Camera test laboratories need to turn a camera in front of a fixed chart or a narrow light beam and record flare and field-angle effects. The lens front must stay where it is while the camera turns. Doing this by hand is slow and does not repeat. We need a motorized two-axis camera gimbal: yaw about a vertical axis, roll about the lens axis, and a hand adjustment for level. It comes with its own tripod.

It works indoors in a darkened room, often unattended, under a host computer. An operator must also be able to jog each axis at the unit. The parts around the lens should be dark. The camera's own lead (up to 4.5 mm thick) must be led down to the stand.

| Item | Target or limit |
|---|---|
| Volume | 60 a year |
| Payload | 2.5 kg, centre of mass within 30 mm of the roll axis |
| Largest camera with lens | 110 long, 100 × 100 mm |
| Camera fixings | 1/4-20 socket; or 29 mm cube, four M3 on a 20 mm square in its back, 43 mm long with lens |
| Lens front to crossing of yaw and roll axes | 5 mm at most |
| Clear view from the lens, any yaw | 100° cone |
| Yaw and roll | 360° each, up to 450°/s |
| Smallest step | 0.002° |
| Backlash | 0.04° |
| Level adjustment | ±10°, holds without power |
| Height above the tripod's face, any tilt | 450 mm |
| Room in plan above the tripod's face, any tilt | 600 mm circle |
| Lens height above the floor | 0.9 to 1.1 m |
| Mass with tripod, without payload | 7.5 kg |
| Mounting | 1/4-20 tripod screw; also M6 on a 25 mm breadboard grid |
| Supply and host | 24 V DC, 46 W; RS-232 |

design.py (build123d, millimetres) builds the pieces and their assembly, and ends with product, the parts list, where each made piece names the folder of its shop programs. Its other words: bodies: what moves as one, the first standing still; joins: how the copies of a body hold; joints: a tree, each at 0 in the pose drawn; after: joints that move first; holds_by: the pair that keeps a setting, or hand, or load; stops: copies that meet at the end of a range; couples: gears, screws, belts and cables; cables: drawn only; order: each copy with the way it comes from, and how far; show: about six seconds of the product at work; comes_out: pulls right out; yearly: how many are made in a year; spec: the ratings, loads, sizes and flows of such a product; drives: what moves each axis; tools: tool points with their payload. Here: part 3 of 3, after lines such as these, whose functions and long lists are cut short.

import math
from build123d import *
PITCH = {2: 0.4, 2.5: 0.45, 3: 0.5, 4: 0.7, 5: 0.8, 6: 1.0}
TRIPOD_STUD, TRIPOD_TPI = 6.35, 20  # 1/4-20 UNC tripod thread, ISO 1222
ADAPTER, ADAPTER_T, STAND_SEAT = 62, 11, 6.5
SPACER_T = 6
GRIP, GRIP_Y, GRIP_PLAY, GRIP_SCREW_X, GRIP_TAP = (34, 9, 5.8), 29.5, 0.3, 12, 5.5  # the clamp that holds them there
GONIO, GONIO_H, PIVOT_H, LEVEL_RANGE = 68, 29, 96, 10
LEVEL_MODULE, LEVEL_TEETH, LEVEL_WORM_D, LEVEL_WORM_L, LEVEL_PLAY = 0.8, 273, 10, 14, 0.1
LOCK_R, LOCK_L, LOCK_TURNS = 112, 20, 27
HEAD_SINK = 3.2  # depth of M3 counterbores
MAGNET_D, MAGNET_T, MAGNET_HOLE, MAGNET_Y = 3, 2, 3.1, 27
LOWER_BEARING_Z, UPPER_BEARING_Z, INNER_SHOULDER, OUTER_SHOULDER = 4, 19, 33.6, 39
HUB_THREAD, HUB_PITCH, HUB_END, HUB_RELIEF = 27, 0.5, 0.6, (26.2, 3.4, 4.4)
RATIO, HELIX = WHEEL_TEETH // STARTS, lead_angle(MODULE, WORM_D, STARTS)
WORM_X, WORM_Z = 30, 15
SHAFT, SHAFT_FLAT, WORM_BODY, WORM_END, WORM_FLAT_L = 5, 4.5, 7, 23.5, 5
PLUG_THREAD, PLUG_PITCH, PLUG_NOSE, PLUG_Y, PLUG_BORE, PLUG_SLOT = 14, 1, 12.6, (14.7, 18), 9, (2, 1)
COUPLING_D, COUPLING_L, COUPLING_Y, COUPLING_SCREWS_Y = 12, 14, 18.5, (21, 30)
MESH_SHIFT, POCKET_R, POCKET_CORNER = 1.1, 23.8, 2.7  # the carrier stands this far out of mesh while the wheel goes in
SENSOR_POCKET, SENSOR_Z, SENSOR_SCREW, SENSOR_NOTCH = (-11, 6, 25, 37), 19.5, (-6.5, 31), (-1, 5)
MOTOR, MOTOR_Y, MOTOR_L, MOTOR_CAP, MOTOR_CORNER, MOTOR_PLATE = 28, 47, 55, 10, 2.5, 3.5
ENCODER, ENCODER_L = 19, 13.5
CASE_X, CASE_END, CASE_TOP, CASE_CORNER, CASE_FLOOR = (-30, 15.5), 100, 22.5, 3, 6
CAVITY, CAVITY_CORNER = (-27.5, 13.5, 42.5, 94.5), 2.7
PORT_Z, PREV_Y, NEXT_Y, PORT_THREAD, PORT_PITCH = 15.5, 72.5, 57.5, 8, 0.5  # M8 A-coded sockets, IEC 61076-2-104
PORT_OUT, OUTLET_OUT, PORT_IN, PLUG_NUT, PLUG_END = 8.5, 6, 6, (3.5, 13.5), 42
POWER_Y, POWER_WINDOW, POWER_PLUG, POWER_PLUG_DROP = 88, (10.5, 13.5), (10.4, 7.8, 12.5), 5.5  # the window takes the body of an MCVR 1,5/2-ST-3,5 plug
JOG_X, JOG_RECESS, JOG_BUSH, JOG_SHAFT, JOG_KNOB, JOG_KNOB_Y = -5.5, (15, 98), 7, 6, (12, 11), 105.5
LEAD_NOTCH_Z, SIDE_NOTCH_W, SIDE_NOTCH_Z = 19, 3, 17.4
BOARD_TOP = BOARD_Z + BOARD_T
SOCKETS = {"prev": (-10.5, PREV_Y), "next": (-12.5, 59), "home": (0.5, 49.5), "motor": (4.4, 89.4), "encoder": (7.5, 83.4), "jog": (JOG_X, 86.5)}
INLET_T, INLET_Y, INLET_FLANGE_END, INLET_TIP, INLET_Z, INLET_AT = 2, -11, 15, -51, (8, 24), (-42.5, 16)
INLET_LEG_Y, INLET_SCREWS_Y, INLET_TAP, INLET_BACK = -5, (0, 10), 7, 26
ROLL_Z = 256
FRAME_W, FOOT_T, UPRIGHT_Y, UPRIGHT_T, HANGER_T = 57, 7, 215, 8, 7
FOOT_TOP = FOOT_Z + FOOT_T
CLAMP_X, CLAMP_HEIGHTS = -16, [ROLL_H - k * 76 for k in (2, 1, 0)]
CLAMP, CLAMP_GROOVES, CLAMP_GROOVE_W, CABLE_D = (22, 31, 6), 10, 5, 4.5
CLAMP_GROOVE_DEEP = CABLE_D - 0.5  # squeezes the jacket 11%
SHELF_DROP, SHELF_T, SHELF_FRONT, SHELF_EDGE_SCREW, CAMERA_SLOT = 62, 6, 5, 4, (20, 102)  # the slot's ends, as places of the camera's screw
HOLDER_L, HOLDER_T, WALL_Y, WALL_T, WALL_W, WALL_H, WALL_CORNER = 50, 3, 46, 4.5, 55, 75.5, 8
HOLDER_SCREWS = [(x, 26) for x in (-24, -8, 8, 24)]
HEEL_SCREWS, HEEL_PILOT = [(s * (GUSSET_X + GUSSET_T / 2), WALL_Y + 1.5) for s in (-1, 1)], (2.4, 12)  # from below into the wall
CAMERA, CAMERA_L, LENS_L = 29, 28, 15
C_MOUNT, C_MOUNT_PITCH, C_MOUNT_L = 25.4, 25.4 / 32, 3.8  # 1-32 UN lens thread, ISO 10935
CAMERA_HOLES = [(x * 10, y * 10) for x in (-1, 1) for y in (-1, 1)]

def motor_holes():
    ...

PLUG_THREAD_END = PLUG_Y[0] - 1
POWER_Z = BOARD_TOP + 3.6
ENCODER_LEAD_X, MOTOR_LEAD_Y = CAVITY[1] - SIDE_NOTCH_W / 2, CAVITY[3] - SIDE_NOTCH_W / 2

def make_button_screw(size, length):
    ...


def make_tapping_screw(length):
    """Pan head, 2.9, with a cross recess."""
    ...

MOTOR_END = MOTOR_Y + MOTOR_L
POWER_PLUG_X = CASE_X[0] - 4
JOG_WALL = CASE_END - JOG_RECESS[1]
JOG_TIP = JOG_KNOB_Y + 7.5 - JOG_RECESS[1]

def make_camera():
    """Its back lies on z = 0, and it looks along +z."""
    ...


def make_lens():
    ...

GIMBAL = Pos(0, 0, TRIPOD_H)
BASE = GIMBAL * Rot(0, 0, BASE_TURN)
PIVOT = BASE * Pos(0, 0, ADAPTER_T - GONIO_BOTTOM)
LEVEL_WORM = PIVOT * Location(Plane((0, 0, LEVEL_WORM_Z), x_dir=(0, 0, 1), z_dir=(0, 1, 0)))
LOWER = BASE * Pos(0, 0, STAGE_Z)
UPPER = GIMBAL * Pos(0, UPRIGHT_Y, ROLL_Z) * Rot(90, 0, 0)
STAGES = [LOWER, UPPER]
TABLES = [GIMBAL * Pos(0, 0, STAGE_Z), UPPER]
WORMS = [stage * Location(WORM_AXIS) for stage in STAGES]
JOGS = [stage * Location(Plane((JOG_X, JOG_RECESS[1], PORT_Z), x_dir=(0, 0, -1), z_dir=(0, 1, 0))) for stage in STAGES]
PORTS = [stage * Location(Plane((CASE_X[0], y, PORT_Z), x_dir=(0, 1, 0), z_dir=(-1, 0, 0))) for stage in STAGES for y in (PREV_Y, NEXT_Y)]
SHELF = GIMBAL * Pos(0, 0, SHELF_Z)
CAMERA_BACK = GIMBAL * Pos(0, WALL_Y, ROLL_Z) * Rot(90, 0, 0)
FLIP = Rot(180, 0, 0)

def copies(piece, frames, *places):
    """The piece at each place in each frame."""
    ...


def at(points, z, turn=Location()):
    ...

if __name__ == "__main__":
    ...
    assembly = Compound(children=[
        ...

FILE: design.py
        *copies(make_button_screw(4, 8), [SHELF], *at(HOLDER_SCREWS, HOLDER_T)),  # Holder screw
        *copies(make_tapping_screw(13), [SHELF], *at(HEEL_SCREWS, HEAD_SINK - SHELF_T, FLIP)),  # Heel screw
        CAMERA_BACK * make_camera(),  # Camera-1
        CAMERA_BACK * Pos(0, 0, CAMERA_L) * make_lens(),  # Lens-1
        *copies(make_button_screw(3, 8), [CAMERA_BACK], *at(CAMERA_HOLES, -WALL_T, FLIP)),  # Camera screw
    ])


# ======== The product

def point(frame, *local):
    return [round(v, 3) for v in (frame * Pos(*local)).position]


def way(frame, *local):
    return [round(v, 6) for v in (frame * Pos(*local)).position - frame.position]


def numbered(piece, first, last):
    return [f"{piece}-{n}" for n in range(first, last + 1)]


def of_stage(k, *pieces):
    """The copies that belong to the lower (0) or upper (1) stage; a piece is a name, or a name and its count a stage."""
    pairs = [p if isinstance(p, tuple) else (p, 1) for p in pieces]
    return [name for piece, count in pairs for name in numbered(piece, k * count + 1, (k + 1) * count)]


def made(folder, material, finish):
    return {"folder": folder, "material": material, "finish": finish}


def bought(name, material, finish, grams, *threads, **more):
    return {"bought": name, "material": material, "finish": finish, "grams": grams, **({"threads": list(threads)} if threads else {}), **more}


def thread(male, d, pitch, start, end):
    return {"male": male, "d": d, "pitch": pitch, "from": list(start), "to": list(end)}


def screw(name, finish="stainless steel"):
    return {"bought": name, "finish": finish}


AL, BRASS, BRONZE, BLACK, DARK = "aluminium 6061-T6", "brass C360", "phosphor bronze", "black anodised", "blackened steel"
TRIPOD = "photographic tripod with a 1/4-20 stud, for a load of 8 kg"
STEPPER = "NEMA stepper motor 11, 28 x 55, D shaft 5 x 20, 0.12 N m, 1.4 A, with optical encoder 200 counts 3.3 V"
MAIN_BEARING = "thin section bearing 30 x 42 x 7, radial, 2.9 kN"
JOG = "rotary encoder 9 mm, 20 detents, push switch, 3.3 V"
M8_PLUG = "moulded cable plug M8 A, 4 pins, straight, 30 V, 3 A"
M8_INLET = "bulkhead lead M8 A, 4 pins, rear mount, moulded on, 30 V, 3 A"
THRUST_BEARING = "miniature thrust ball bearing F5-10M, 5 x 10 x 4"
CARTRIDGE = ("Worm carrier", "Worm", ("Worm bearing outer ring", 2), ("Worm bearing inner ring", 2), "Worm plug", "Coupling", ("Coupling screw", 2),
             "Motor front cap", "Motor stator", "Motor rear cap", "Motor rotor", "Motor encoder", ("Motor screw", 4))


def stage_body(k):
    return of_stage(
        k, "Stage housing", "Housing cover", ("Cover screw", 4), "Bearing ring", "Preload shim", ("Main bearing outer ring", 2), ("Main bearing balls", 2), "Home switch", "Home switch screw",
        ("Ring screw", 2), "Worm carrier", "Carrier screw", "Mesh pin", ("Mesh screw", 2), ("Worm bearing outer ring", 2), "Worm plug", "Motor front cap", "Motor stator", "Motor rear cap", "Motor encoder",
        ("Motor screw", 4), "Controller case", ("Case screw", 2), "Controller board", ("Board screw", 4), "Power header", "Power plug", "M8 socket", "M8 outlet", "Jog encoder", "Jog nut",
        "Controller lid", ("Light pipe", 2), ("Lid screw", 2))


def table_body(k):
    return of_stage(k, "Table", ("Main bearing inner ring", 2), "Worm wheel", "Key", "Ring nut", "Home magnet", ("Table dowel", 2), ("Table screw", 4))


def worm_body(k):
    return of_stage(k, "Worm", ("Worm bearing inner ring", 2), "Coupling", ("Coupling screw", 2), "Motor rotor")


def stage_joins(k):
    housing, ring, table, carrier, worm, lid, board, header, plug, magnet = of_stage(
        k, "Stage housing", "Bearing ring", "Table", "Worm carrier", "Worm", "Controller lid", "Controller board", "Power header", "Power plug", "Home magnet")
    lower, upper = of_stage(k, ("Main bearing outer ring", 2))
    return [[lower, ring, "press"], [upper, housing, "press"], [magnet, table, "glue"], [header, board, "solder"],
            [plug, header, "press"],  # a plug that pulls out by hand
            *[[name, table, "press"] for name in of_stage(k, ("Table dowel", 2))],
            *[[name, carrier, "glue"] for name in of_stage(k, ("Worm bearing outer ring", 2))],  # retaining compound, which sets under the plug's preload
            *[[name, housing, "press"] for name in of_stage(k, "Mesh pin")],
            *[[name, worm, "press"] for name in of_stage(k, ("Worm bearing inner ring", 2))],
            *[[name, lid, "press"] for name in of_stage(k, ("Light pipe", 2))]]


def put(names, frame=None, direction=None, travel=30):
    return {"put": names, **({"from": way(frame, *direction), "travel": travel} if frame else {})}


def group(name, *steps):
    return {"group": name, "steps": list(steps)}


ABOVE, BELOW, RIGHT, LEFT, BACK, FRONT = (0, 0, 1), (0, 0, -1), (1, 0, 0), (-1, 0, 0), (0, 1, 0), (0, -1, 0)


def stage_steps(k, name):
    """A stage is built aside. Its main bearings are pressed in by their outer rings alone; all the rest of the spindle slides together in view, and comes apart by hand."""
    s, t = STAGES[k], TABLES[k]

    def own(*pieces):
        return of_stage(k, *pieces)

    def main_bearing(n):
        return [own((f"Main bearing {part}", 2))[n] for part in ("outer ring", "balls", "inner ring")]

    def worm_bearing(n):
        return [own((f"Worm bearing {part}", 2))[n] for part in ("outer ring", "inner ring")]

    return group(
        name,
        put(own("Stage housing")),
        put(own("Mesh pin"), s, BELOW, 12),
        put(main_bearing(1), s, ABOVE, 15),
        group(f"{name} cartridge",
              put(own("Worm carrier")),
              group(f"{name} worm", put(own("Worm")), put(worm_bearing(0), s, FRONT, 10), put(worm_bearing(1), s, BACK, 25)),
              put([f"@{name} worm"], s, BACK, 70),
              put(own("Worm plug"), s, BACK, 35),
              put(own("Coupling"), s, BACK),
              put(own("Motor front cap", "Motor stator", "Motor rear cap", "Motor rotor", "Motor encoder"), s, BACK, 20),
              put(own(("Motor screw", 4)), s, FRONT, 7),
              put(own(("Coupling screw", 2)), s, ABOVE, 15)),
        {"put": [f"@{name} cartridge"], "path": [way(s, MESH_SHIFT, 0, 0), way(s, 0, 0, 35)]},
        put(own("Home switch"), s, ABOVE, 10),
        put(own("Home switch screw"), s, ABOVE, 12),
        group(f"{name} table", put(own("Table")), put(own("Home magnet"), t, ABOVE, 10), put(own(("Table dowel", 2)), t, ABOVE, 10)),
        put([f"@{name} table"], s, ABOVE, 35),
        {**put(own("Worm wheel"), s, BELOW, 25), "aside": {copy: way(s, MESH_SHIFT, 0, 0) for copy in own(*CARTRIDGE)}},
        put(own("Key"), s, BELOW, 25),
        group(f"{name} bearing pack", put(own("Bearing ring")), put(main_bearing(0), s, BELOW, 15), put(own("Preload shim"), s, ABOVE, 15)),
        put([f"@{name} bearing pack"], s, BELOW, 20),
        put(own("Ring nut"), s, BELOW, 10),
        *[put([ring_screw], s, side, 10) for ring_screw, side in zip(own(("Ring screw", 2)), (FRONT, LEFT))],
        put(own(("Mesh screw", 2)), s, RIGHT, 10),  # set against each other, at the tightest place of a full turn
        put(own("Carrier screw"), s, ABOVE, 30),
        put(own("Housing cover"), s, RIGHT, 70),
        put(own(("Cover screw", 4)), s, ABOVE, 10),
        put(own("Controller case"), s, BELOW),  # its open notches rise round the leads
        put(own(("Case screw", 2)), s, BELOW, 15),
        {"put": own("Jog encoder", "Jog shaft"), "path": [way(s, 0, -JOG_TIP - 4, 0), way(s, 0, 0, 20)]},
        put(own("Jog nut"), s, BACK, 20),
        put(own("Jog knob"), s, BACK, 15),
        put(own("Jog knob screw"), s, BELOW, 10),
        group(f"{name} board", put(own("Controller board")), put(own("Power header"), s, ABOVE, 10)),
        put([f"@{name} board"], s, ABOVE, 20),
        put(own(("Board screw", 4)), s, ABOVE, 20),
        put(own("M8 socket", "M8 outlet"), s, LEFT, 10),  # their crimped wires go in first, and the plug housings are clipped on inside
        group(f"{name} lid", put(own("Controller lid")), put(own(("Light pipe", 2)), s, ABOVE, 20)),
        put([f"@{name} lid"], s, ABOVE, 20),
        put(own(("Lid screw", 2)), s, ABOVE, 10))


def run(body, frame, *stations):
    """Cable stations (x, y, z, direction) in a frame."""
    return [[body, point(frame, *station[:3]), way(frame, *station[3])] for station in stations]


def lead(d, finish, *runs):
    return {"d": d, "finish": finish, "through": [station for part in runs for station in part]}


def stage_leads(k, body):
    s, top, side, port = STAGES[k], BOARD_TOP + 4.3, BOARD_TOP + 2.6, CASE_X[0] + PORT_IN
    motor_side, notch = WORM_X - MOTOR / 2, SENSOR_NOTCH[0]
    routes = [  # motor 4 x AWG 26, supply and host 4 x AWG 24, the others AWG 28
        (2.6, "red plastic", (motor_side, MOTOR_LEAD_Y, LEAD_NOTCH_Z, LEFT), (CAVITY[1] - 1.5, MOTOR_LEAD_Y, LEAD_NOTCH_Z, LEFT), (*SOCKETS["motor"], top + 2, (-1, -1, -1))),
        (2.2, "black plastic", (WORM_X - ENCODER / 2 - 2, MOTOR_END + 5, PORT_Z + 2, LEFT), (ENCODER_LEAD_X, CASE_END, LEAD_NOTCH_Z, FRONT), (ENCODER_LEAD_X, CAVITY[3], LEAD_NOTCH_Z + 1, FRONT),
         (ENCODER_LEAD_X - 1, SOCKETS["encoder"][1] + 5, LEAD_NOTCH_Z, (0, -1, -0.4)), (*SOCKETS["encoder"], top, (-0.5, -1, -1))),
        (1.8, "yellow plastic", (notch, MAGNET_Y + 2, SENSOR_Z + 2, BACK), (notch, CAVITY[2] + 1, SENSOR_Z + 1, BACK), (*SOCKETS["home"], top, BELOW)),
        (2, "blue plastic", (JOG_X, JOG_RECESS[1] - 4.5, LEAD_NOTCH_Z, FRONT), (*SOCKETS["jog"], top, BELOW)),
        (3.2, "red plastic", (port, PREV_Y, PORT_Z, RIGHT), (SOCKETS["prev"][0] - 4, PREV_Y, side, RIGHT)),
        (1.8, "white plastic", (port, NEXT_Y, PORT_Z + 2, RIGHT), (*SOCKETS["next"], top, (1, 0, -1.5)))]
    return [lead(d, finish, run(body, s, *stations)) for d, finish, *stations in routes]


PLUG_TAIL = CASE_X[0] - PLUG_END
IN_GRIP, ON_FOOT, BEHIND = CLAMP_GROOVE_DEEP / 2 - SPACER_T, FOOT_TOP + CABLE_D / 2 + 0.3, UPRIGHT_Y + UPRIGHT_T + CLAMP_GROOVE_DEEP / 2
CLAMP_ENDS = (CLAMP_X - CLAMP[0] / 2, CLAMP_X + CLAMP[0] / 2)


def up_the_bore(x):
    """Through the grip and the slot, and round a bend of three diameters."""
    bend, lying = 3 * CABLE_D, CABLE_D / 2 - SPACER_T
    return run("cradle", LOWER, (x, GRIP_Y + GRIP[1] / 2, IN_GRIP, FRONT), (x, GRIP_Y - GRIP[1] / 2, IN_GRIP, FRONT), (x, bend, lying, FRONT), (x, 0, lying + bend, ABOVE))


def through_clamp(n, side, direction):
    z = FOOT_TOP + CLAMP_HEIGHTS[n] + side * CLAMP_GROOVES
    return run("arm", GIMBAL, *[(x, BEHIND, z, direction) for x in CLAMP_ENDS[::direction[0]]])


product = {
    "name": "Motorized camera test gimbal",
    "yearly": 60,
    "pieces": {
        "Adapter": {**made("adapter", AL, BLACK), "threads": [thread(False, TRIPOD_STUD, 25.4 / TRIPOD_TPI, (0, 0, 0), (0, 0, ADAPTER_T))]},
        "Goniometer base": made("goniometer_base", BRASS, "black paint"),
        "Goniometer top": made("goniometer_top", BRASS, "black paint"),
        "Gib": made("gib", BRONZE, "black paint"),
        "Sector": made("sector", BRONZE, "bronze"),
        "Level worm": made("level_worm", "steel C45", DARK),
        "Bush plate": made("bush_plate", BRONZE, "black paint"),
        "Level knob": made("level_knob", AL, BLACK),
        "Spacer": made("spacer", "stainless steel 304", "#77767a passivated"),
        "Cable grip": made("cable_grip", AL, BLACK),
        "Inlet bracket": made("inlet_bracket", "aluminium 5052-H32", BLACK),
        "Stage housing": made("stage_housing", AL, BLACK),
        "Housing cover": made("housing_cover", "aluminium 5052-H32", BLACK),
        "Table": {**made("table", "steel C45", DARK), "threads": [thread(True, HUB_THREAD, HUB_PITCH, (0, 0, HUB_END), (0, 0, HUB_RELIEF[1]))]},
        "Worm wheel": made("worm_wheel", BRONZE, "bronze"),
        "Bearing ring": made("bearing_ring", AL, BLACK),
        "Preload shim": made("preload_shim", "stainless steel 304", "stainless steel"),
        "Ring nut": {**made("ring_nut", BRASS, "brass"), "threads": [thread(False, HUB_THREAD, HUB_PITCH, (0, 0, HUB_END), (0, 0, LOWER_BEARING_Z))]},
        "Worm carrier": {**made("worm_carrier", AL, BLACK), "threads": [thread(False, PLUG_THREAD, PLUG_PITCH, (WORM_X, PLUG_THREAD_END, WORM_Z), (WORM_X, PLUG_Y[1], WORM_Z))]},
        "Worm": made("worm", "alloy steel 42CrMo4", "ground steel"),
        "Worm plug": {**made("worm_plug", BRASS, "brass"), "threads": [thread(True, PLUG_THREAD, PLUG_PITCH, (0, 0, PLUG_Y[0]), (0, 0, PLUG_Y[1]))]},
        "Controller case": made("controller_case", AL, BLACK),
        "Controller lid": made("controller_lid", AL, BLACK),
        "Controller board": made("controller_board", "FR4", "green"),
        "Jog knob": made("jog_knob", AL, "aluminium"),
        "Arm foot": made("arm_foot", AL, BLACK),
        "Cable liner": made("cable_liner", "acetal (POM)", "black plastic"),
        "Upright": made("upright", AL, BLACK),
        "Arm rib": made("arm_rib", AL, BLACK),
        "Hanger": made("hanger", AL, BLACK),
        "Camera plate": made("camera_plate", AL, BLACK),
        "Shelf rib": made("shelf_rib", AL, BLACK),
        "Cable clamp": made("cable_clamp", "acetal (POM)", "black plastic"),
        "Camera holder": made("camera_holder", "PA12", "#3a3938 plastic"),
        "Tripod crown": bought(TRIPOD, "aluminium", "#d8d5d0 paint", 330),
        "Tripod column": bought(TRIPOD, "aluminium", "aluminium", 260, thread(True, TRIPOD_STUD, 25.4 / TRIPOD_TPI, (0, 0, 0), (0, 0, 8))),
        "Tripod knob": bought(TRIPOD, "zinc", "chrome", 30),
        "Tripod leg": bought(TRIPOD, "aluminium", "#e2e0dc paint", 400),
        "Tripod foot": bought(TRIPOD, "rubber", "black rubber", 25),
        "Motor front cap": bought(STEPPER, "die-cast aluminium", "aluminium", 21, *[thread(False, 2.5, PITCH[2.5], (x, y, MOTOR_Y), (x, y, MOTOR_Y + 4)) for x, y in motor_holes()]),
        "Motor stator": bought(STEPPER, "laminated steel", "#463c39 paint", 125),
        "Motor rear cap": bought(STEPPER, "die-cast aluminium", "aluminium", 20),
        "Motor rotor": bought(STEPPER, "steel and magnet", "ground steel", 55),
        "Motor encoder": bought(STEPPER, "PC", "black plastic", 5),
        "Main bearing outer ring": bought(MAIN_BEARING, "bearing steel", "ground steel", 12),
        "Main bearing inner ring": bought(MAIN_BEARING, "bearing steel", "ground steel", 10.2),
        "Main bearing balls": bought(MAIN_BEARING, "steel balls in a brass cage", "brass", 2.8),
        "Worm bearing outer ring": {"bought": "BEARING 695"},
        "Worm bearing inner ring": {"bought": "BEARING 695"},
        "Thrust bearing seat": bought(THRUST_BEARING, "bearing steel", "ground steel", 0.9),
        "Thrust bearing washer": bought(THRUST_BEARING, "bearing steel", "ground steel", 0.5),
        "Coupling": bought("beam coupling 12 x 14, bores 5 and 5, 0.2 N m", "aluminium", "aluminium", 3.3,
                           *[thread(False, 3, PITCH[3], (SHAFT / 2, 0, y), (COUPLING_D / 2, 0, y)) for y in COUPLING_SCREWS_Y]),
        "Key": bought("parallel key DIN6885 A 2 x 2 x 6", "steel C45", "steel", 0.2),
        "Home magnet": {"bought": "MAGNET 3x2"},
        "Home switch": bought("Hall switch module 3.3 V, open collector, 4 mT", "FR4", "green", 1),
        "Jog encoder": bought(JOG, "zinc", "steel", 2.5, thread(True, JOG_BUSH, 0.75, (0, 0, 0), (0, 0, JOG_WALL + 4.5))),
        "Jog shaft": bought(JOG, "aluminium", "aluminium", 1),
        "Jog nut": bought("flanged panel nut M7x0.75", "brass", "nickel", 0.9, thread(False, JOG_BUSH, 0.75, (0, 0, 0), (0, 0, 3))),
        "Light pipe": bought("press-fit light pipe 2 x 15, with crush ribs", "PC", "clear", 0.1),
        "Power header": bought("pluggable terminal header, 2 poles, 3.5 mm, 160 V, 8 A", "PA66", "black plastic", 0.7),
        "Power plug": bought("pluggable terminal plug, 2 poles, 3.5 mm, angled, 160 V, 8 A", "PA66", "black plastic", 2),
        "M8 socket": bought("circular connector M8 A, 4 pins, panel, front mount M8x0.5, 30 V, 3 A", "brass, nickel plated", "nickel", 4.5,
                            thread(True, PORT_THREAD, PORT_PITCH, (0, 0, -PORT_IN), (0, 0, 0)), thread(True, PORT_THREAD, 1, (0, 0, 2), (0, 0, PORT_OUT))),
        "M8 outlet": bought("circular connector M8 A, 4 contacts, female, panel, front mount M8x0.5, 30 V, 3 A", "brass, nickel plated", "nickel", 4.5,
                            thread(True, PORT_THREAD, PORT_PITCH, (0, 0, -PORT_IN), (0, 0, 0)), thread(False, PORT_THREAD, 1, (0, 0, 2), (0, 0, OUTLET_OUT))),
        "Inlet socket": bought(M8_INLET, "brass, nickel plated", "nickel", 4, thread(True, PORT_THREAD, 1, (0, 0, -INLET_T), (0, 0, PORT_OUT))),
        "Inlet moulding": bought(M8_INLET, "PVC", "black plastic", 2),
        "Inlet nut": bought("panel nut M8x1", "brass, nickel plated", "nickel", 0.6, thread(False, PORT_THREAD, 1, (0, 0, 0), (0, 0, 2))),
        "Inlet cap": bought("protective screw cap M8", "PA66", "dark grey plastic", 0.6, thread(False, PORT_THREAD, 1, (0, 0, PLUG_NUT[0] - 1), (0, 0, PORT_OUT + 0.6))),

        "M8 plug nut": bought(M8_PLUG, "brass, nickel plated", "nickel", 2.5, thread(False, PORT_THREAD, 1, (0, 0, PLUG_NUT[0]), (0, 0, PORT_OUT + 1))),
        "M8 plug screw": bought(M8_PLUG, "brass, nickel plated", "nickel", 2.5, thread(True, PORT_THREAD, 1, (0, 0, PLUG_NUT[0] - 1), (0, 0, OUTLET_OUT))),
        "M8 plug body": bought(M8_PLUG, "PVC", "black plastic", 3),
        "Lock screw": bought("knurled thumb screw M4 x 20, with collar, head 16 x 9.5", "stainless steel 303", "stainless steel", 9.3, thread(True, 4, PITCH[4], (0, 0, 0), (0, 0, -LOCK_L))),
        "Camera": bought("machine vision camera body 29 mm, C-mount", "aluminium", "#3c3d44 paint", 55, *[thread(False, 3, PITCH[3], (x, y, 0), (x, y, 5)) for x, y in CAMERA_HOLES],
                         thread(False, C_MOUNT, C_MOUNT_PITCH, (0, 0, CAMERA_L - 5), (0, 0, CAMERA_L))),
        "Lens": bought("wide-angle lens, C-mount", "aluminium", BLACK, 20, thread(True, C_MOUNT, C_MOUNT_PITCH, (0, 0, -C_MOUNT_L), (0, 0, 0))),
        "Stop pin": bought("hardened dowel pin 3 m6 x 20, ISO 8734, 58 HRC", "bearing steel 100Cr6", "ground steel", 1.1),
        "Table dowel": {"bought": "ISO2338 3x6"},
        "Corner dowel": {"bought": "ISO2338 3x8"},
        "Mesh pin": {"bought": "ISO2338 3x8"},
        "Lower stage dowel": {"bought": "ISO2338 3x12"},
        "Upper stage dowel": {"bought": "ISO2338 3x6"},
        "Base screw": screw("ISO4762 M6x12"),
        "Lower stage screw": screw("ISO4762 M6x16"),
        "Upper stage screw": screw("ISO4762 M6x12"),
        "Bush screw": screw("ISO4762 M3x8", "brass"),
        "Grip screw": screw("ISO10642 M3x10"),
        "Gib screw": screw("ISO4762 M3x12"),
        "Gib shoulder screw": bought("shoulder screw 4 x 6, M3, 12.9", "alloy steel 12.9", DARK, 1.7, thread(True, 3, PITCH[3], (0, 0, -1.5), (0, 0, -7))),
        "Gib set screw": screw("ISO4026 M4x16"),
        "Sector screw": screw("ISO4762 M3x6"),
        "Level knob screw": screw("ISO4026 M3x8"),
        "Inlet screw": screw("ISO4762 M3x8"),
        "Cover screw": screw("ISO4762 M2x6"),
        "Ring screw": screw("ISO4026 M4x5"),
        "Table screw": screw("ISO10642 M5x12", "#6b6560 paint"),
        "Home switch screw": screw("ISO4762 M2x4"),
        "Carrier screw": screw("ISO4762 M3x20"),
        "Mesh screw": screw("ISO4026 M3x5"),
        "Coupling screw": screw("ISO4026 M3x4"),
        "Motor screw": screw("ISO4762 M2.5x6"),
        "Case screw": screw("ISO10642 M3x10"),
        "Board screw": screw("ISO4762 M2x5"),
        "Jog knob screw": screw("ISO4026 M3x4"),
        "Lid screw": screw("ISO4762 M2x6"),
        "Arm rib screw": screw("ISO10642 M5x16", DARK),
        "Corner screw": screw("ISO10642 M3x12", DARK),
        "Clamp screw": screw("ISO4762 M5x12", DARK),
        "Shelf rib screw": screw("ISO4762 M5x18", DARK),
        "Holder screw": screw("ISO7380 M4x8", DARK),
        "Heel screw": screw("TAPPING 2.9x13", DARK),
        "Camera screw": screw("ISO7380 M3x8", DARK),
    },
    "bodies": {
        "base": ["Adapter-1", "Goniometer base-1"],
        "level worm": ["Level worm-1", "Level knob-1", "Level knob screw-1", *numbered("Thrust bearing washer", 1, 2)],
        "cradle": ["Goniometer top-1", "Gib-1", "Gib-2", *numbered("Gib screw", 1, 2), *numbered("Gib shoulder screw", 1, 2), *numbered("Gib set screw", 1, 2), "Sector-1", "Sector screw-1", "Sector screw-2",
                   "Stop pin-1", "Spacer-1", "Cable grip-1", *numbered("Grip screw", 1, 2), *numbered("Lower stage dowel", 1, 2), *numbered("Lower stage screw", 1, 3), "Inlet bracket-1",
                   *numbered("Inlet screw", 1, 2), "Inlet socket-1", "Inlet moulding-1", "Inlet nut-1", "Inlet cap-1", "M8 plug nut-1", "M8 plug screw-1", *numbered("M8 plug body", 1, 2), *stage_body(0)],
        "lock screw": ["Lock screw-1"],
        "yaw worm": worm_body(0),
        "yaw knob": of_stage(0, "Jog shaft", "Jog knob", "Jog knob screw"),
        "arm": ["Arm foot-1", "Cable liner-1", "Upright-1", "Arm rib-1", *numbered("Arm rib screw", 1, 5), *numbered("Corner screw", 1, 2), *numbered("Corner dowel", 1, 2), *numbered("Upper stage screw", 1, 3),
                *numbered("Upper stage dowel", 1, 2), *numbered("Cable clamp", 1, 3), *numbered("Clamp screw", 1, 3), "M8 plug nut-2", "M8 plug body-3", *table_body(0), *stage_body(1)],
        "roll worm": worm_body(1),
        "roll knob": of_stage(1, "Jog shaft", "Jog knob", "Jog knob screw"),
        "shelf": ["Hanger-1", "Camera plate-1", "Shelf rib-1", *numbered("Corner screw", 3, 4), *numbered("Corner dowel", 3, 4), *numbered("Shelf rib screw", 1, 2), "Camera holder-1",
                  *numbered("Holder screw", 1, 4), *numbered("Heel screw", 1, 2), "Camera-1", "Lens-1", *numbered("Camera screw", 1, 4), *table_body(1)],
    },
    # Ring nuts, worm plugs, set screws and the screws of carrier, motor, gibs and tables go in with thread locker, which is not listed as a join
    "joins": [["Stop pin-1", "Goniometer top-1", "press"], *[[name, "Arm foot-1", "press"] for name in numbered("Corner dowel", 1, 2)],
              *[[name, "Goniometer top-1", "press"] for name in numbered("Lower stage dowel", 1, 2)], *[[name, "Upright-1", "press"] for name in numbered("Upper stage dowel", 1, 2)],
              *[[name, "Camera plate-1", "press"] for name in numbered("Corner dowel", 3, 4)], *stage_joins(0), *stage_joins(1)],
    "joints": [
        {"name": "level", "type": "hinge", "on": "base", "moves": "cradle", "at": point(PIVOT, 0, 0, 0), "axis": way(PIVOT, *RIGHT), "range": [-LEVEL_RANGE, LEVEL_RANGE],
         "holds_by": ["Gib-2", "Goniometer base-1"], "after": {"level lock": 180}},  # with the lock open, the self-locking worm holds
        {"name": "level lock", "type": "screw", "on": "cradle", "moves": "lock screw", "at": point(PIVOT, -GONIO / 2, 0, -LOCK_R), "axis": way(PIVOT, *LEFT), "pitch": PITCH[4],
         "range": [0, LOCK_TURNS * 360], "comes_out": True},
        {"name": "level worm", "type": "hinge", "on": "base", "moves": "level worm", "at": point(LEVEL_WORM, 0, 0, 0), "axis": way(LEVEL_WORM, *ABOVE)},
        {"name": "yaw", "type": "hinge", "on": "cradle", "moves": "arm", "at": point(LOWER, 0, 0, WORM_Z), "axis": way(LOWER, *ABOVE), "range": [-180, 180]},
        {"name": "yaw worm", "type": "hinge", "on": "cradle", "moves": "yaw worm", "at": point(WORMS[0], 0, 0, 0), "axis": way(LOWER, *BACK)},
        {"name": "yaw knob", "type": "hinge", "on": "cradle", "moves": "yaw knob", "at": point(JOGS[0], 0, 0, 0), "axis": way(LOWER, *BACK)},
        {"name": "roll", "type": "hinge", "on": "arm", "moves": "shelf", "at": point(UPPER, 0, 0, WORM_Z), "axis": way(UPPER, *ABOVE), "range": [-180, 180]},
        {"name": "roll worm", "type": "hinge", "on": "arm", "moves": "roll worm", "at": point(WORMS[1], 0, 0, 0), "axis": way(UPPER, *BACK)},
        {"name": "roll knob", "type": "hinge", "on": "arm", "moves": "roll knob", "at": point(JOGS[1], 0, 0, 0), "axis": way(UPPER, *BACK)},
    ],
    "stops": [{"joint": "level", "at": end, "between": ["Stop pin-1", "Goniometer base-1"]} for end in (-LEVEL_RANGE, LEVEL_RANGE)],
    "couples": [
        {"follows": "level worm", "drive": "level", "ratio": -LEVEL_TEETH, "between": ["Level worm-1", "Sector-1"]},
        {"follows": "yaw worm", "drive": "yaw", "ratio": -RATIO, "between": ["Worm-1", "Worm wheel-1"]},
        {"follows": "roll worm", "drive": "roll", "ratio": -RATIO, "between": ["Worm-2", "Worm wheel-2"]},
    ],
    # Half of the motor's 0.12 N m, through 30:1 at 58%, is 1.05 N m at the table. The 1.4 A winding keeps it up to about 450 degrees a second
    # That turns a 2.5 kg camera whose centre of mass lies within 30 mm of the roll axis. The worms don't lock: the shelf is parked hanging before the power goes off.
    # Yaw has no stop. Its controller stores the count at each halt and homes toward that zero, so the cables never gain a turn.
    "drives": [{"joint": joint, "by": of_stage(k, "Motor stator", "Motor rotor"), "rated": 1.05, "peak": 1.05, "speed": 450, "brake": False} for k, joint in enumerate(("yaw", "roll"))],
    "tools": [{"on": "Camera plate-1", "at": point(GIMBAL, 0, WALL_Y, ROLL_Z), "payload_kg": 2.5}],
    # Rails: 24 V, 1.9 A from an outside class II adapter, by the M8 inlet (its cap off) and the inlet lead to the lower board's 2.5 A fuse; from there 24 V, 0.95 A by that
    # board's header and the feed cable to the upper board's header; on each board a 1.5 A fuse, then 3.3 V, 0.1 A from its step-down converter.
    # Each motor (1.4 A a phase) hangs on its board's TMC2209 by the red lead. Its encoder (black lead), the home switch (yellow) and the
    # jog knob (blue) go to the processor's inputs. RS-232 comes by the inlet lead and passes on by the link cable.
    # There is no brake, fan or stop button: a push on the jog knob halts that axis under holding current.
    # A camera's own lead leaves by the holder's window, loops to the top clamp's free groove, and has room in the liner and the grip.
    "cables": [
        lead(CABLE_D, "black rubber",  # inlet lead
             run("cradle", LOWER, (INLET_AT[0], INLET_Y + INLET_BACK, INLET_AT[1], BACK), (-60, 33, PORT_Z, LEFT), (-76, 33, PORT_Z, LEFT),
                 (-96, 52, PORT_Z, BACK), (PLUG_TAIL, PREV_Y, PORT_Z, RIGHT))),
        lead(CABLE_D, "black rubber",  # link cable
             run("cradle", LOWER, (PLUG_TAIL, NEXT_Y, PORT_Z, LEFT), (-88, NEXT_Y, 0, BELOW), (PLUG_TAIL, NEXT_Y, -14, RIGHT), (-24, NEXT_Y - 1, -1, RIGHT)),
             up_the_bore(-2.6),
             run("arm", GIMBAL, (-2.6, 0, FOOT_TOP + 3, ABOVE), (-3, -7, 134, ABOVE), (-5, 10, 151, BACK), (-9, 53, 127, (0, 1, -0.75)), (-10, 125, ON_FOOT + 8, BACK),
                 (-22, 180, ON_FOOT + 8, (-0.6, 1, 0.1)), (-43, 208, 105, (0, 1, 0.4))),
             through_clamp(0, 1, RIGHT), run("arm", GIMBAL, (11, BEHIND + 1, 142, ABOVE)), through_clamp(1, -1, LEFT),
             run("arm", GIMBAL, (-82, 220, 204, (-1, -0.2, 1)), (-114, 205, 271, (0, -0.1, 1)), (-96, 200, 316, (1, 0, 1))),
             run("arm", UPPER, (PLUG_TAIL, PREV_Y, PORT_Z, RIGHT))),
        lead(CABLE_D, "black rubber",  # feed cable
             run("cradle", LOWER, (POWER_PLUG_X, POWER_Y, POWER_Z - POWER_PLUG_DROP, BELOW), (-18, POWER_Y - 2, -6, (1, -0.3, 0)), (2.6, 58, -1, FRONT)),
             up_the_bore(2.6),
             run("arm", GIMBAL, (2.6, 0, FOOT_TOP + 3, ABOVE), (1.5, -1, 125, ABOVE), (-6, 22, 148, (-0.4, 1, 0)), (-15, 55, 126, (-0.1, 1, -1)), (-16, 120, ON_FOOT, BACK),
                 (-22, 180, ON_FOOT + 2, (-0.6, 1, 0.1)), (-43, 208, 94.5, BACK)),
             through_clamp(0, -1, RIGHT), run("arm", GIMBAL, (17, BEHIND + 0.5, 122, ABOVE), (15, BEHIND + 0.5, 242, ABOVE)), through_clamp(2, 1, LEFT),
             run("arm", GIMBAL, (-42, BEHIND + 2, 283, ABOVE), (POWER_PLUG_X, BEHIND + 3, 324, ABOVE)),
             run("arm", UPPER, (POWER_PLUG_X, POWER_Y, POWER_Z - POWER_PLUG_DROP, ABOVE))),
        *stage_leads(0, "cradle"), *stage_leads(1, "arm"),
    ],
    "order": [
        put(["Tripod crown-1", "Tripod column-1", "Tripod knob-1", *numbered("Tripod leg", 1, 3), *numbered("Tripod foot", 1, 3)]),
        put(["Adapter-1"], BASE, ABOVE, 15),
        put(["Goniometer base-1"], BASE, ABOVE, 10),
        put(numbered("Base screw", 1, 2), BASE, ABOVE, 25),
        put(["Bush plate-1"], BASE, FRONT, 10),
        put(numbered("Bush screw", 1, 2), BASE, FRONT, 12),
        put(["Thrust bearing seat-1", "Thrust bearing washer-1"], BASE, BACK, 70),
        put(["Level worm-1"], BASE, BACK, 80),
        put(["Thrust bearing seat-2", "Thrust bearing washer-2"], BASE, BACK, 30),
        put(["Bush plate-2"], BASE, BACK, 25),
        put(numbered("Bush screw", 3, 4), BASE, BACK, 12),
        put(["Level knob-1"], BASE, BACK, 15),
        put(["Level knob screw-1"], BASE, ABOVE, 10),
        put(["Gib-1"], BASE, RIGHT),
        put(["Gib-2"], BASE, LEFT),
        group("slide", put(["Goniometer top-1"]), put(["Sector-1"], BASE, BELOW, 20), put(numbered("Sector screw", 1, 2), BASE, ABOVE, 12)),
        put(["@slide"], BASE, ABOVE, 25),
        put(["Stop pin-1"], BASE, ABOVE),
        put(numbered("Gib screw", 1, 2) + numbered("Gib shoulder screw", 1, 2), BASE, ABOVE, 20),
        put(numbered("Gib set screw", 1, 2), BASE, LEFT, 25),  # turned in until a dial on the cheek shows no shake
        put(["Lock screw-1"], BASE, LEFT, 25),
        put(numbered("Lower stage dowel", 1, 2), BASE, ABOVE, 15),
        put(["Spacer-1"], BASE, ABOVE, 15),
        # The link and feed cables are laid in the spacer's slot now, and drawn up the bore and through liner and foot later; they have no step
        put(["Cable grip-1"], BASE, ABOVE, 10),
        put(numbered("Grip screw", 1, 2), BASE, ABOVE, 15),
        stage_steps(0, "lower stage"),
        put(["@lower stage"], BASE, ABOVE, 15),
        put(numbered("Lower stage screw", 1, 3), BASE, ABOVE, 50),
        put(["Inlet bracket-1"], BASE, LEFT, 10),
        put(numbered("Inlet screw", 1, 2), BASE, LEFT, 12),
        put(["Inlet socket-1", "Inlet moulding-1"], BASE, BACK, 12),
        put(["Inlet nut-1"], BASE, FRONT, 10),
        put(["Inlet cap-1"], BASE, FRONT, 10),
        group("arm", put(["Arm foot-1"]), put(numbered("Corner dowel", 1, 2), GIMBAL, ABOVE, 10), put(["Upright-1"], GIMBAL, ABOVE, 10),
              put(numbered("Corner screw", 1, 2), GIMBAL, BELOW, 15), put(["Arm rib-1"], GIMBAL, (0, -1, 1), 10), put(numbered("Arm rib screw", 1, 3), GIMBAL, BELOW, 20),
              put(numbered("Arm rib screw", 4, 5), GIMBAL, BACK, 20)),
        put(["Cable liner-1"], GIMBAL, ABOVE, 40),
        put(["@arm"], GIMBAL, ABOVE, 10),
        put(numbered("Table screw", 1, 4), GIMBAL, ABOVE, 15),
        put(numbered("Upper stage dowel", 1, 2), UPPER, ABOVE, 10),
        stage_steps(1, "upper stage"),
        put(["@upper stage"], UPPER, ABOVE, 10),
        put(numbered("Upper stage screw", 1, 3), UPPER, ABOVE, 45),
        group("shelf", put(["Camera plate-1"]), put(numbered("Corner dowel", 3, 4), GIMBAL, ABOVE, 10), put(["Hanger-1"], GIMBAL, ABOVE, 10),
              put(numbered("Corner screw", 3, 4), GIMBAL, BELOW, 15), put(["Shelf rib-1"], GIMBAL, FRONT, 10), put(["Shelf rib screw-1"], GIMBAL, ABOVE, 22), put(["Shelf rib screw-2"], GIMBAL, FRONT, 22)),
        put(["@shelf"], UPPER, ABOVE, 10),
        put(numbered("Table screw", 5, 8), UPPER, ABOVE, 15),
        put(["Camera holder-1"], GIMBAL, ABOVE, 10),
        put(numbered("Holder screw", 1, 4), GIMBAL, ABOVE, 10),
        put(numbered("Heel screw", 1, 2), GIMBAL, BELOW, 25),
        put(["Camera-1"], GIMBAL, FRONT, 10),
        put(numbered("Camera screw", 1, 4), GIMBAL, BACK, 12),
        put(["Lens-1"], GIMBAL, FRONT, 10),
        *[put([ring, f"M8 plug body-{n + 1}"], PORTS[n], ABOVE, 12) for n, ring in enumerate(("M8 plug nut-1", "M8 plug screw-1", "M8 plug nut-2"))],
        *[put(of_stage(k, "Power plug"), STAGES[k], LEFT, 15) for k in (0, 1)],
        put(numbered("Cable clamp", 1, 3), GIMBAL, BACK, 10),
        put(numbered("Clamp screw", 1, 3), GIMBAL, BACK, 15),
    ],
    "show": [
        {"move": {"level lock": 180}, "seconds": 0.2},
        {"move": {"level": 6}, "seconds": 0.5},
        {"move": {"level": 0}, "seconds": 0.5},
        {"move": {"level lock": 0}, "seconds": 0.2},
        {"move": {"yaw": 90}, "seconds": 1},
        {"move": {"roll": 180}, "seconds": 1},
        {"move": {"yaw": -90, "roll": -90}, "seconds": 1.8},
        {"move": {"yaw": 0, "roll": 0}, "seconds": 1},
    ],
    "spec": {
        "grams": 6600,
        "volts": 24,
        "watts": 46,
        "mates": [["Adapter-1", "1/4-20"]],
        "loads": [{"on": "Camera plate-1", "newtons": 25, "at": point(SHELF, 0, WALL_Y, 0)}],  # the camera's weight, where it stands on the plate
    },
}
